**1U adjustable cable lacing bar for 19-inch racks**

**Who needs it and why**
- Installers and data-room staff who patch switches and panels. The weight of the cords, and any tug on them, now hangs on the plugs.
- They need a bar across the rack, next to the equipment, to tie cords to. Its distance from the rack posts must be adjustable, because plugs and cord bends differ.

**Use**
- The distance is set at installation with a screwdriver and then left alone.
- The bar may point into the aisle or into the rack.
- It must come off from the aisle with the rack running and its neighbours in place.

**Must fit**
- EIA-310 rack, one unit: panel 482.6 mm wide and 43.65 mm high. M6 screws on columns 465.1 mm apart, holes 31.75 mm apart.
- Clear opening between posts: 450 mm.
- Cabinet door: 110 mm in front of the posts.

**Targets**
- Outer edge of the bar adjustable from 45 mm or less to 85 mm or more from the post face, in steps of 20 mm or less.
- At least 20 fixed tie points across the opening, for ties up to 7.6 mm wide. Hook-and-loop straps must also work.
- Carries 48 cords and a hand's tug: 50 N, downward anywhere or sideways along the bar, with no permanent bend. Sag under 1 mm.
- At least half of the unit's opening stays free for air before cords are fitted.
- Mass 600 g or less, without rack hardware.

**Environment**
- Dry indoor room. Black, scuff-resistant finish. No sharp edges where hands or cords pass.

**Business**
- 4,000 a year.
- A cheap accessory: cost matters more than refinement.

The designer's answer:

**Two ears and a bar between them**

The rack fixes most of the outline: flanges on the posts, a width of 482.6 mm and a height of 43.65 mm. What I can choose is how the bar stands off, how it moves and what its section is.

A one-piece bracket would be cheapest, but it has one depth. I split it into a crossbar and two ears. Each ear is an L: a flange on the post and an arm standing out from it. The bar sits between the arms and is screwed to them. Turned end for end, the same unit points into the rack, and then the arms and screw heads must pass between the posts.

That sets the bar's length. With 2 mm arms and heads 2.6 mm high, a 438 mm bar measures 438 + 2 × (2 + 2.6) = 447.2 mm over the heads. Three coated faces a side, at 0.07 mm each, make it 447.6 mm. If the bar comes out 0.8 mm long and each arm 0.13 mm thick, it reaches 448.7 mm. A 440 mm bar would then be 450.7 mm and jam in the 450 mm opening. So 438 mm it is, and each flange is (482.6 − 438) / 2 = 22.3 mm wide.

**Holes or a slot for the depth**

A long slot in each arm would give stepless setting. It would hold by friction alone, though, and the two ends could easily be set unequal, leaving the bar skewed. The brief allows 20 mm steps, so I use round holes. If the friction ever slips, a screw shank meets the edge of its hole within 4.8 − 4 = 0.8 mm at most.

Each end of the bar has two M4 threads 14 mm apart, so that it can't turn about its length. The arm has six holes at the same 14 mm pitch, and any neighbouring pair takes the bar. That gives five settings, with the outer edge at 40, 54, 68, 82 and 96 mm from the post face. Five holes would give a range of 42 mm, which leaves almost no slack around the 45 to 85 mm asked. A seventh, farther out, would bring the edge to 110 mm, against the door. Pointing into the rack, the other face of the flange sits on the post and the range is 38 to 94 mm.

Tightened to 1.2 N m, an M4 screw clamps with about 1.2 / (0.2 × 0.004) = 1,500 N. At a friction coefficient of 0.15, four screws hold 4 × 1,500 × 0.15 = 900 N against a 50 N pull.

**A bar that ties can't slide along**

A 10 mm steel rod would sag 0.85 mm under 50 N at mid-span, which just passes, but ties would slide along it. A flat strip 30 × 2 mm can have slots, but it would sag about 21 mm. Folding a wall down along each long edge gives an open-bottomed channel 30 mm wide and 18 mm high. Through a slot its second moment of area is about 2,900 mm⁴. Taken as simply supported, it sags 50 × 438³ / (48 × 210,000 × 2,900) = 0.14 mm.

The open underside also serves the ties: down through a slot, out below, round a wall and round the bundle. Straps go round the whole section. The slots are 8.5 mm wide, which clears a 7.6 mm tie after coating, and 14 mm long. At a 17 mm pitch there is 8.5 mm of metal between them, and 25 fit. A 26th would run the end slots into the end bends.

At 18 mm high, the bar leaves about 57% of the opening free, since the arms stand edge-on to the air.

**The sheet thickness comes from both loads**

Downward load is easy for the arms because they stand on edge. With all 50 N at one end and the bar at 96 mm, the arm sees 50 × 32 / 108 = 15 MPa where it has narrowed to 18 mm high, 64 mm out. The flange works harder. The far rack screw pulls 50 × 96 / 37.7 = 127 N. That screw sits 12.5 mm from the middle of the arm, so if half the flange height takes the bending, it sees 127 × 12.5 / 14.5 = 110 MPa.

Sideways, the arms bend across their thickness. Each takes 25 N over the 72 mm from the flange to the first screw, and is held square at both ends, so the moment is 25 × 36 = 900 N mm. The weakest section is through the screw hole, 13.2 × 2 mm, with a modulus of 8.8 mm³: 102 MPa. I count on 140 MPa of yield from cold-rolled DC01 steel. In 1.5 mm sheet the same sums give about 195 MPa in the flange and 180 MPa in the arm, both past the yield I count on. In 2.5 mm the whole unit would weigh about 600 g, right at the limit, for strength that the load doesn't need. So everything is 2 mm sheet.

The arm meets the flange over the full panel height, so both rack screws pull close to the bend. Its upper edge then falls to the bar's 18 mm at 64 mm out, which leaves room for cords to leave sideways above the bar at its deepest setting.

**Threads in a 2 mm tab**

A tab folds down at each end of the bar and lies flat against the arm. Tapped plain, 2 mm of sheet gives under three turns of M4. A clinch nut wants about 7 mm from its centre to an edge, and the tab gives 6 mm at the sides. I draw a collar inward round each hole instead, 5.5 mm across and 1.2 mm high, and form the thread in it. That makes 3.2 mm of thread, or 4.6 turns. Shear under full clamp is about 1,500 / (π × 4 × 3.2) = 37 MPa.

The screws are bought: M4 × 6 pan heads with a cross recess, in blackened steel. Through arm, tab and collar they use 5.2 mm, so only the tip shows inside.

**Making 4,000 a year**

I don't expect a stamping die to pay for itself at this number. The crossbar has many repeated holes and four formed collars, which suits a turret punch. It is punched from the inside, so that the collars rise on that side. Notches come before collars, because the stripper would crush a collar already standing. A press brake then folds the two walls and the two tabs. The corners stay open, with a relief 3.7 mm square where the bends meet and a 0.5 mm gap between wall and tab, so there is no welding. The slots stop 4.5 mm short of the wall bends, which keeps them from distorting.

The ears are laser cut. One flat outline serves both hands, with the flange folded up for one and down for the other. The flange's outer corners are rounded to 2 mm and the arm's tip to 1 mm. The ears are tumbled. The bar is long for that, so its edges are brushed. All three pieces get black powder coat, with the bar's threads masked.

**Putting it together**

The crossbar lies slots up. The left ear goes against its tab at the chosen holes, and two screws are started from outside. The right ear follows at the same pair. The flanges are squared on a flat bench and all four screws tightened. On site, four M6 screws hold it to the rack.

**Against the brief**

- Rack fit: met. The panel is 482.6 × 43.65 mm, with slots 7 × 10 mm on the standard hole positions.
- 450 mm opening: met, 448.7 mm at the worst tolerances.
- Door at 110 mm: met, 96 mm.
- Adjustment: met, 40 to 96 mm in 14 mm steps, or 38 to 94 mm pointing inward.
- Tie points: met, 25, for 7.6 mm ties. Straps go round the bar.
- 50 N downward: met by calculation. The flange sees 110 MPa against 140 MPa, and the bar sags 0.14 mm. With the load on one wall, I estimate that twist adds about 0.1 mm, and arms and flanges less than that.
- 50 N sideways: met by calculation, 102 MPa against 140 MPa.
- Air: met, about 57% open.
- Mass: met, about 490 g.
- Removal from the aisle: met. Cut the ties, undo four rack screws and draw the unit straight out.
- Finish and edges: black powder coat chosen; scuffing and edge feel to be tested on first pieces.
- Cost: not costed. Brushing the long bar is the step I would watch.

I accept some weak spots. The arms are soft sideways: 100 N along the bar would double the stress to about 205 MPa and could leave them bent. The collars sit only 3.25 mm from the tab's sides, closer than good practice, so the first punched pieces need checking for bulged edges. The depth screws come right out during adjustment and can be dropped. The coat insulates, so the bar must not be used as an earth point.

design.py (build123d, millimetres) builds the pieces and their assembly, and ends with product, the parts list, where each made piece names the folder of its shop programs. Its other words: bodies: what moves as one, the first standing still; joints: a tree, each at 0 in the pose drawn; after: joints that move first; holds_by: the pair that keeps a setting, or hand, or load; order: each copy with the way it comes from, and how far; show: about six seconds of the product at work; stands: false if it is held, hung or bolted down; mounted: what a wall, door or bench holds; comes_out: pulls right out; carries: the load of its use; yearly: how many are made in a year; spec: the ratings, loads, sizes and flows of such a product; tools: tool points with their payload.

FILE: design.py
"""1U adjustable-depth cable lacing bar for a 19-inch rack: a folded crossbar screwed between two ears."""
from math import sqrt

from build123d import *


# Sheet
MATERIAL = "steel DC01"
T = 2
BEND_R = 1.5
OUTER_R = BEND_R + T

# Rack face: EIA-310-E, 19 inch, 1U, slotted for M6 screws
PANEL_W = 482.6
PANEL_H = 43.65
RACK_PITCH_X = 465.1
RACK_PITCH_Z = 31.75
RACK_SLOT_L = 10
RACK_SLOT_W = 7

# Crossbar
BAR_L = 438  # 447.6 over arms, screw heads and coat, 448.7 at most: it passes the 450 between EIA-310 posts
BAR_W = 30
BAR_H = 18
CORNER_GAP = 0.5
RELIEF = OUTER_R + 0.2
WALL_L = BAR_L - 2 * (T + CORNER_GAP)
TAB_W = BAR_W - 2 * T
TIE_SLOTS = 25
TIE_PITCH = 17
TIE_SLOT_L = 14
TIE_SLOT_W = 8.5
COLLAR_D = 5.5  # takes 15.6 of the 21.5 mm3 inside the 3.7 core of an M4 forming tap; the rest is the pilot's slug
COLLAR_H = 1.2  # with the tab, 3.2 of thread

# Depth setting: any two neighbouring holes take the bar, 40 to 96 from the rack face
DEPTH = 96
HOLES = 6
HOLE_PITCH = 14
HOLE_D = 4.8
HOLE_Z = 7
TRAVEL = (HOLES - 2) * HOLE_PITCH
BAR_Y = DEPTH - BAR_W / 2
HOLE_YS = [BAR_Y - TRAVEL + (i - 0.5) * HOLE_PITCH for i in range(HOLES)]

# Ears
ARM_L = DEPTH - T
KNEE_Y = 64
KNEE_R = 2
TIP_R = 1
FLANGE_R = 2
FLANGE_W = (PANEL_W - BAR_L) / 2
RACK_SLOT_X = (RACK_PITCH_X - BAR_L) / 2

# Depth screws: JIS B 1111 M4, pan head with a cross recess
THREAD_D = 4
THREAD_PITCH = 0.7
SCREW_L = 6  # only its point passes the collar
POINT_CHAMFER = 0.45
HEAD_D = 7
HEAD_H = 2.6
DOME_R = 6
RECESS_D = 4.2
RECESS_W = 1
RECESS_DEPTH = 2
RECESS_ANGLE = 60

ON_BASE = (Align.CENTER, Align.MIN)


def channel(plane, width):
    """Section of the crossbar: a top with a leg folded down at each side."""
    with BuildSketch(plane) as section:
        Rectangle(width, BAR_H, align=ON_BASE)
        fillet(section.vertices().group_by(Axis.Y)[-1], OUTER_R)
        offset(amount=-T, mode=Mode.SUBTRACT)
        Rectangle(width - 2 * T, T, align=ON_BASE, mode=Mode.SUBTRACT)
    return section.sketch


def make_crossbar():
    with BuildPart() as bar:
        # Long walls and end tabs; the underside is open
        extrude(channel(Plane.YZ, BAR_W), WALL_L / 2, both=True)
        extrude(channel(Plane.XZ, BAR_L), TAB_W / 2, both=True)
        # Reliefs where the bends meet
        with Locations((0, 0, BAR_H - RELIEF / 2)), GridLocations(BAR_L - RELIEF, BAR_W - RELIEF, 2, 2):
            Box(RELIEF, RELIEF, RELIEF, mode=Mode.SUBTRACT)
        # Lacing slots
        with BuildSketch(Plane.XY.offset(BAR_H)):
            with GridLocations(TIE_PITCH, 0, TIE_SLOTS, 1):
                SlotOverall(TIE_SLOT_L, TIE_SLOT_W, rotation=90)
        extrude(amount=-T, mode=Mode.SUBTRACT)
        # Two collars inside each tab, tapped M4
        with Locations((0, 0, HOLE_Z)):
            with GridLocations(BAR_L - 2 * T - COLLAR_H, HOLE_PITCH, 2, 2):
                Cylinder(COLLAR_D / 2, COLLAR_H, rotation=(0, 90, 0))
            with GridLocations(0, HOLE_PITCH, 1, 2):
                Cylinder(THREAD_D / 2, BAR_L, rotation=(0, 90, 0), mode=Mode.SUBTRACT)
    return bar.part


def make_right_ear():
    with BuildPart() as ear:
        # Rack flange along x, arm along y
        with BuildSketch() as section:
            Polygon((0, 0), (FLANGE_W, 0), (FLANGE_W, T), (T, T), (T, ARM_L), (0, ARM_L), align=None)
            fillet(section.vertices().sort_by_distance((0, 0))[0], OUTER_R)
            fillet(section.vertices().sort_by_distance((T, T))[0], BEND_R)
        extrude(amount=PANEL_H)
        # The arm falls to the height of the bar, and carries the depth holes
        with BuildSketch(Plane.YZ) as cutaway:
            Polygon((OUTER_R, PANEL_H), (KNEE_Y, BAR_H), (ARM_L, BAR_H), (ARM_L, PANEL_H), align=None)
            fillet(cutaway.vertices().sort_by_distance((KNEE_Y, BAR_H))[0], KNEE_R)
            with Locations([(y, HOLE_Z) for y in HOLE_YS]):
                Circle(HOLE_D / 2)
        extrude(amount=T, mode=Mode.SUBTRACT)
        # Slots on the outer holes of one EIA-310 rack unit
        with BuildSketch(Plane.XZ):
            with Locations((RACK_SLOT_X, PANEL_H / 2)), GridLocations(0, RACK_PITCH_Z, 1, 2):
                SlotOverall(RACK_SLOT_L, RACK_SLOT_W)
        extrude(amount=-T, mode=Mode.SUBTRACT)
        fillet(ear.edges().filter_by(Axis.Y).group_by(Axis.X)[-1], FLANGE_R)
        fillet(ear.edges().filter_by(Axis.X).group_by(Axis.Y)[-1], TIP_R)
    return ear.part


def make_left_ear():
    with BuildPart() as ear:
        mirror(make_right_ear(), about=Plane.YZ)
    return ear.part


def make_depth_screw():
    rim_h = HEAD_H - DOME_R + sqrt(DOME_R**2 - (HEAD_D / 2) ** 2)
    with BuildPart() as screw:
        with BuildSketch(Plane.XZ):
            with BuildLine():
                Polyline((0, HEAD_H), (0, -SCREW_L), (THREAD_D / 2, -SCREW_L), (THREAD_D / 2, 0), (HEAD_D / 2, 0), (HEAD_D / 2, rim_h))
                RadiusArc((0, HEAD_H), (HEAD_D / 2, rim_h), DOME_R)
            make_face()
        revolve(axis=Axis.Z)
        chamfer(screw.edges().sort_by(Axis.Z)[0], POINT_CHAMFER)
        with BuildSketch(Plane.XZ, Plane.YZ):
            with Locations((0, HEAD_H - RECESS_DEPTH / 2)):
                Trapezoid(RECESS_D, RECESS_DEPTH, RECESS_ANGLE, rotation=180)
        extrude(amount=RECESS_W / 2, both=True, mode=Mode.SUBTRACT)
    return screw.part


SCREW_SEATS = [(side, (side * (BAR_L / 2 + T), y, HOLE_Z)) for side in (-1, 1) for y in HOLE_YS[-2:]]

if __name__ == "__main__":
    screw = make_depth_screw()
    assembly = Compound(children=[
        Location((-BAR_L / 2, 0, 0)) * make_left_ear(),  # Left ear-1
        Location((BAR_L / 2, 0, 0)) * make_right_ear(),  # Right ear-1
        Location((0, BAR_Y, 0)) * make_crossbar(),  # Crossbar-1
        *[Location(seat, (0, side * 90, 0)) * screw for side, seat in SCREW_SEATS],  # Depth screw
    ])

EARS = ["Left ear-1", "Right ear-1"]
SCREWS = {f"screw {n}": f"Depth screw-{n}" for n in range(1, len(SCREW_SEATS) + 1)}
UNDONE = 360 * 10  # a screw leaves its thread after six turns and is then lifted clear of the arm
SCREWS_OUT, SCREWS_IN = dict.fromkeys(SCREWS, UNDONE), dict.fromkeys(SCREWS, 0)
COATED = {"material": MATERIAL, "finish": "#303033 paint"}  # finely textured black powder coat

product = {
    "name": "1U adjustable-depth cable lacing bar",
    "yearly": 4000,
    "pieces": {
        "Crossbar": {"folder": "crossbar", **COATED},
        "Left ear": {"folder": "left_ear", **COATED},
        "Right ear": {"folder": "right_ear", **COATED},
        "Depth screw": {"bought": f"cross-recess pan head screw JIS B 1111 M{THREAD_D}x{SCREW_L}", "material": "steel", "finish": "blackened steel",
                        "threads": [{"male": True, "d": THREAD_D, "pitch": THREAD_PITCH, "from": [0, 0, 0], "to": [0, 0, -SCREW_L]}]},
    },
    "bodies": {"ears": EARS, "bar": ["Crossbar-1"], **{name: [copy] for name, copy in SCREWS.items()}},
    "joints": [
        # No guide: with its screws out, the bar is carried by hand to one of five pairs of holes, where all four screws clamp it
        {"name": "depth", "type": "slide", "on": "ears", "moves": "bar", "at": [0, BAR_Y, HOLE_Z], "axis": [0, -1, 0],
         "range": [0, TRAVEL], "after": SCREWS_OUT, "comes_out": True, "holds_by": ["Depth screw-1", "Left ear-1"]},
        *[{"name": name, "type": "screw", "on": "bar", "moves": name, "at": seat, "axis": [side, 0, 0],
           "pitch": THREAD_PITCH, "range": [0, UNDONE], "comes_out": True} for name, (side, seat) in zip(SCREWS, SCREW_SEATS)],
    ],
    "order": [
        {"put": ["Crossbar-1"]},
        {"put": ["Left ear-1"], "from": [-1, 0, 0], "travel": 20},
        {"put": ["Depth screw-1", "Depth screw-2"], "from": [-1, 0, 0], "travel": 20},
        {"put": ["Right ear-1"], "from": [1, 0, 0], "travel": 20},
        {"put": ["Depth screw-3", "Depth screw-4"], "from": [1, 0, 0], "travel": 20},
    ],
    "show": [
        {"move": SCREWS_OUT, "seconds": 2},
        {"move": {"depth": TRAVEL}, "seconds": 2},
        {"move": SCREWS_IN, "seconds": 2},
    ],
    "carries": [{"on": ["Crossbar-1"], "newtons": 50}],  # 48 patch cords and a light tug
    "stands": False,
    "mounted": EARS,  # by four M6 screws, washers and cage nuts, which come loose in the box and are left out
    "spec": {
        "size": [PANEL_W, DEPTH, PANEL_H],
        "grams": 490,
        "mates": [[ear, "rack 19 1U"] for ear in EARS],
        "swap": {"pull": [0, 1, 0], "grip": "Crossbar-1", "tools": True},  # once the ties and the four M6 rack screws are undone
    },
}
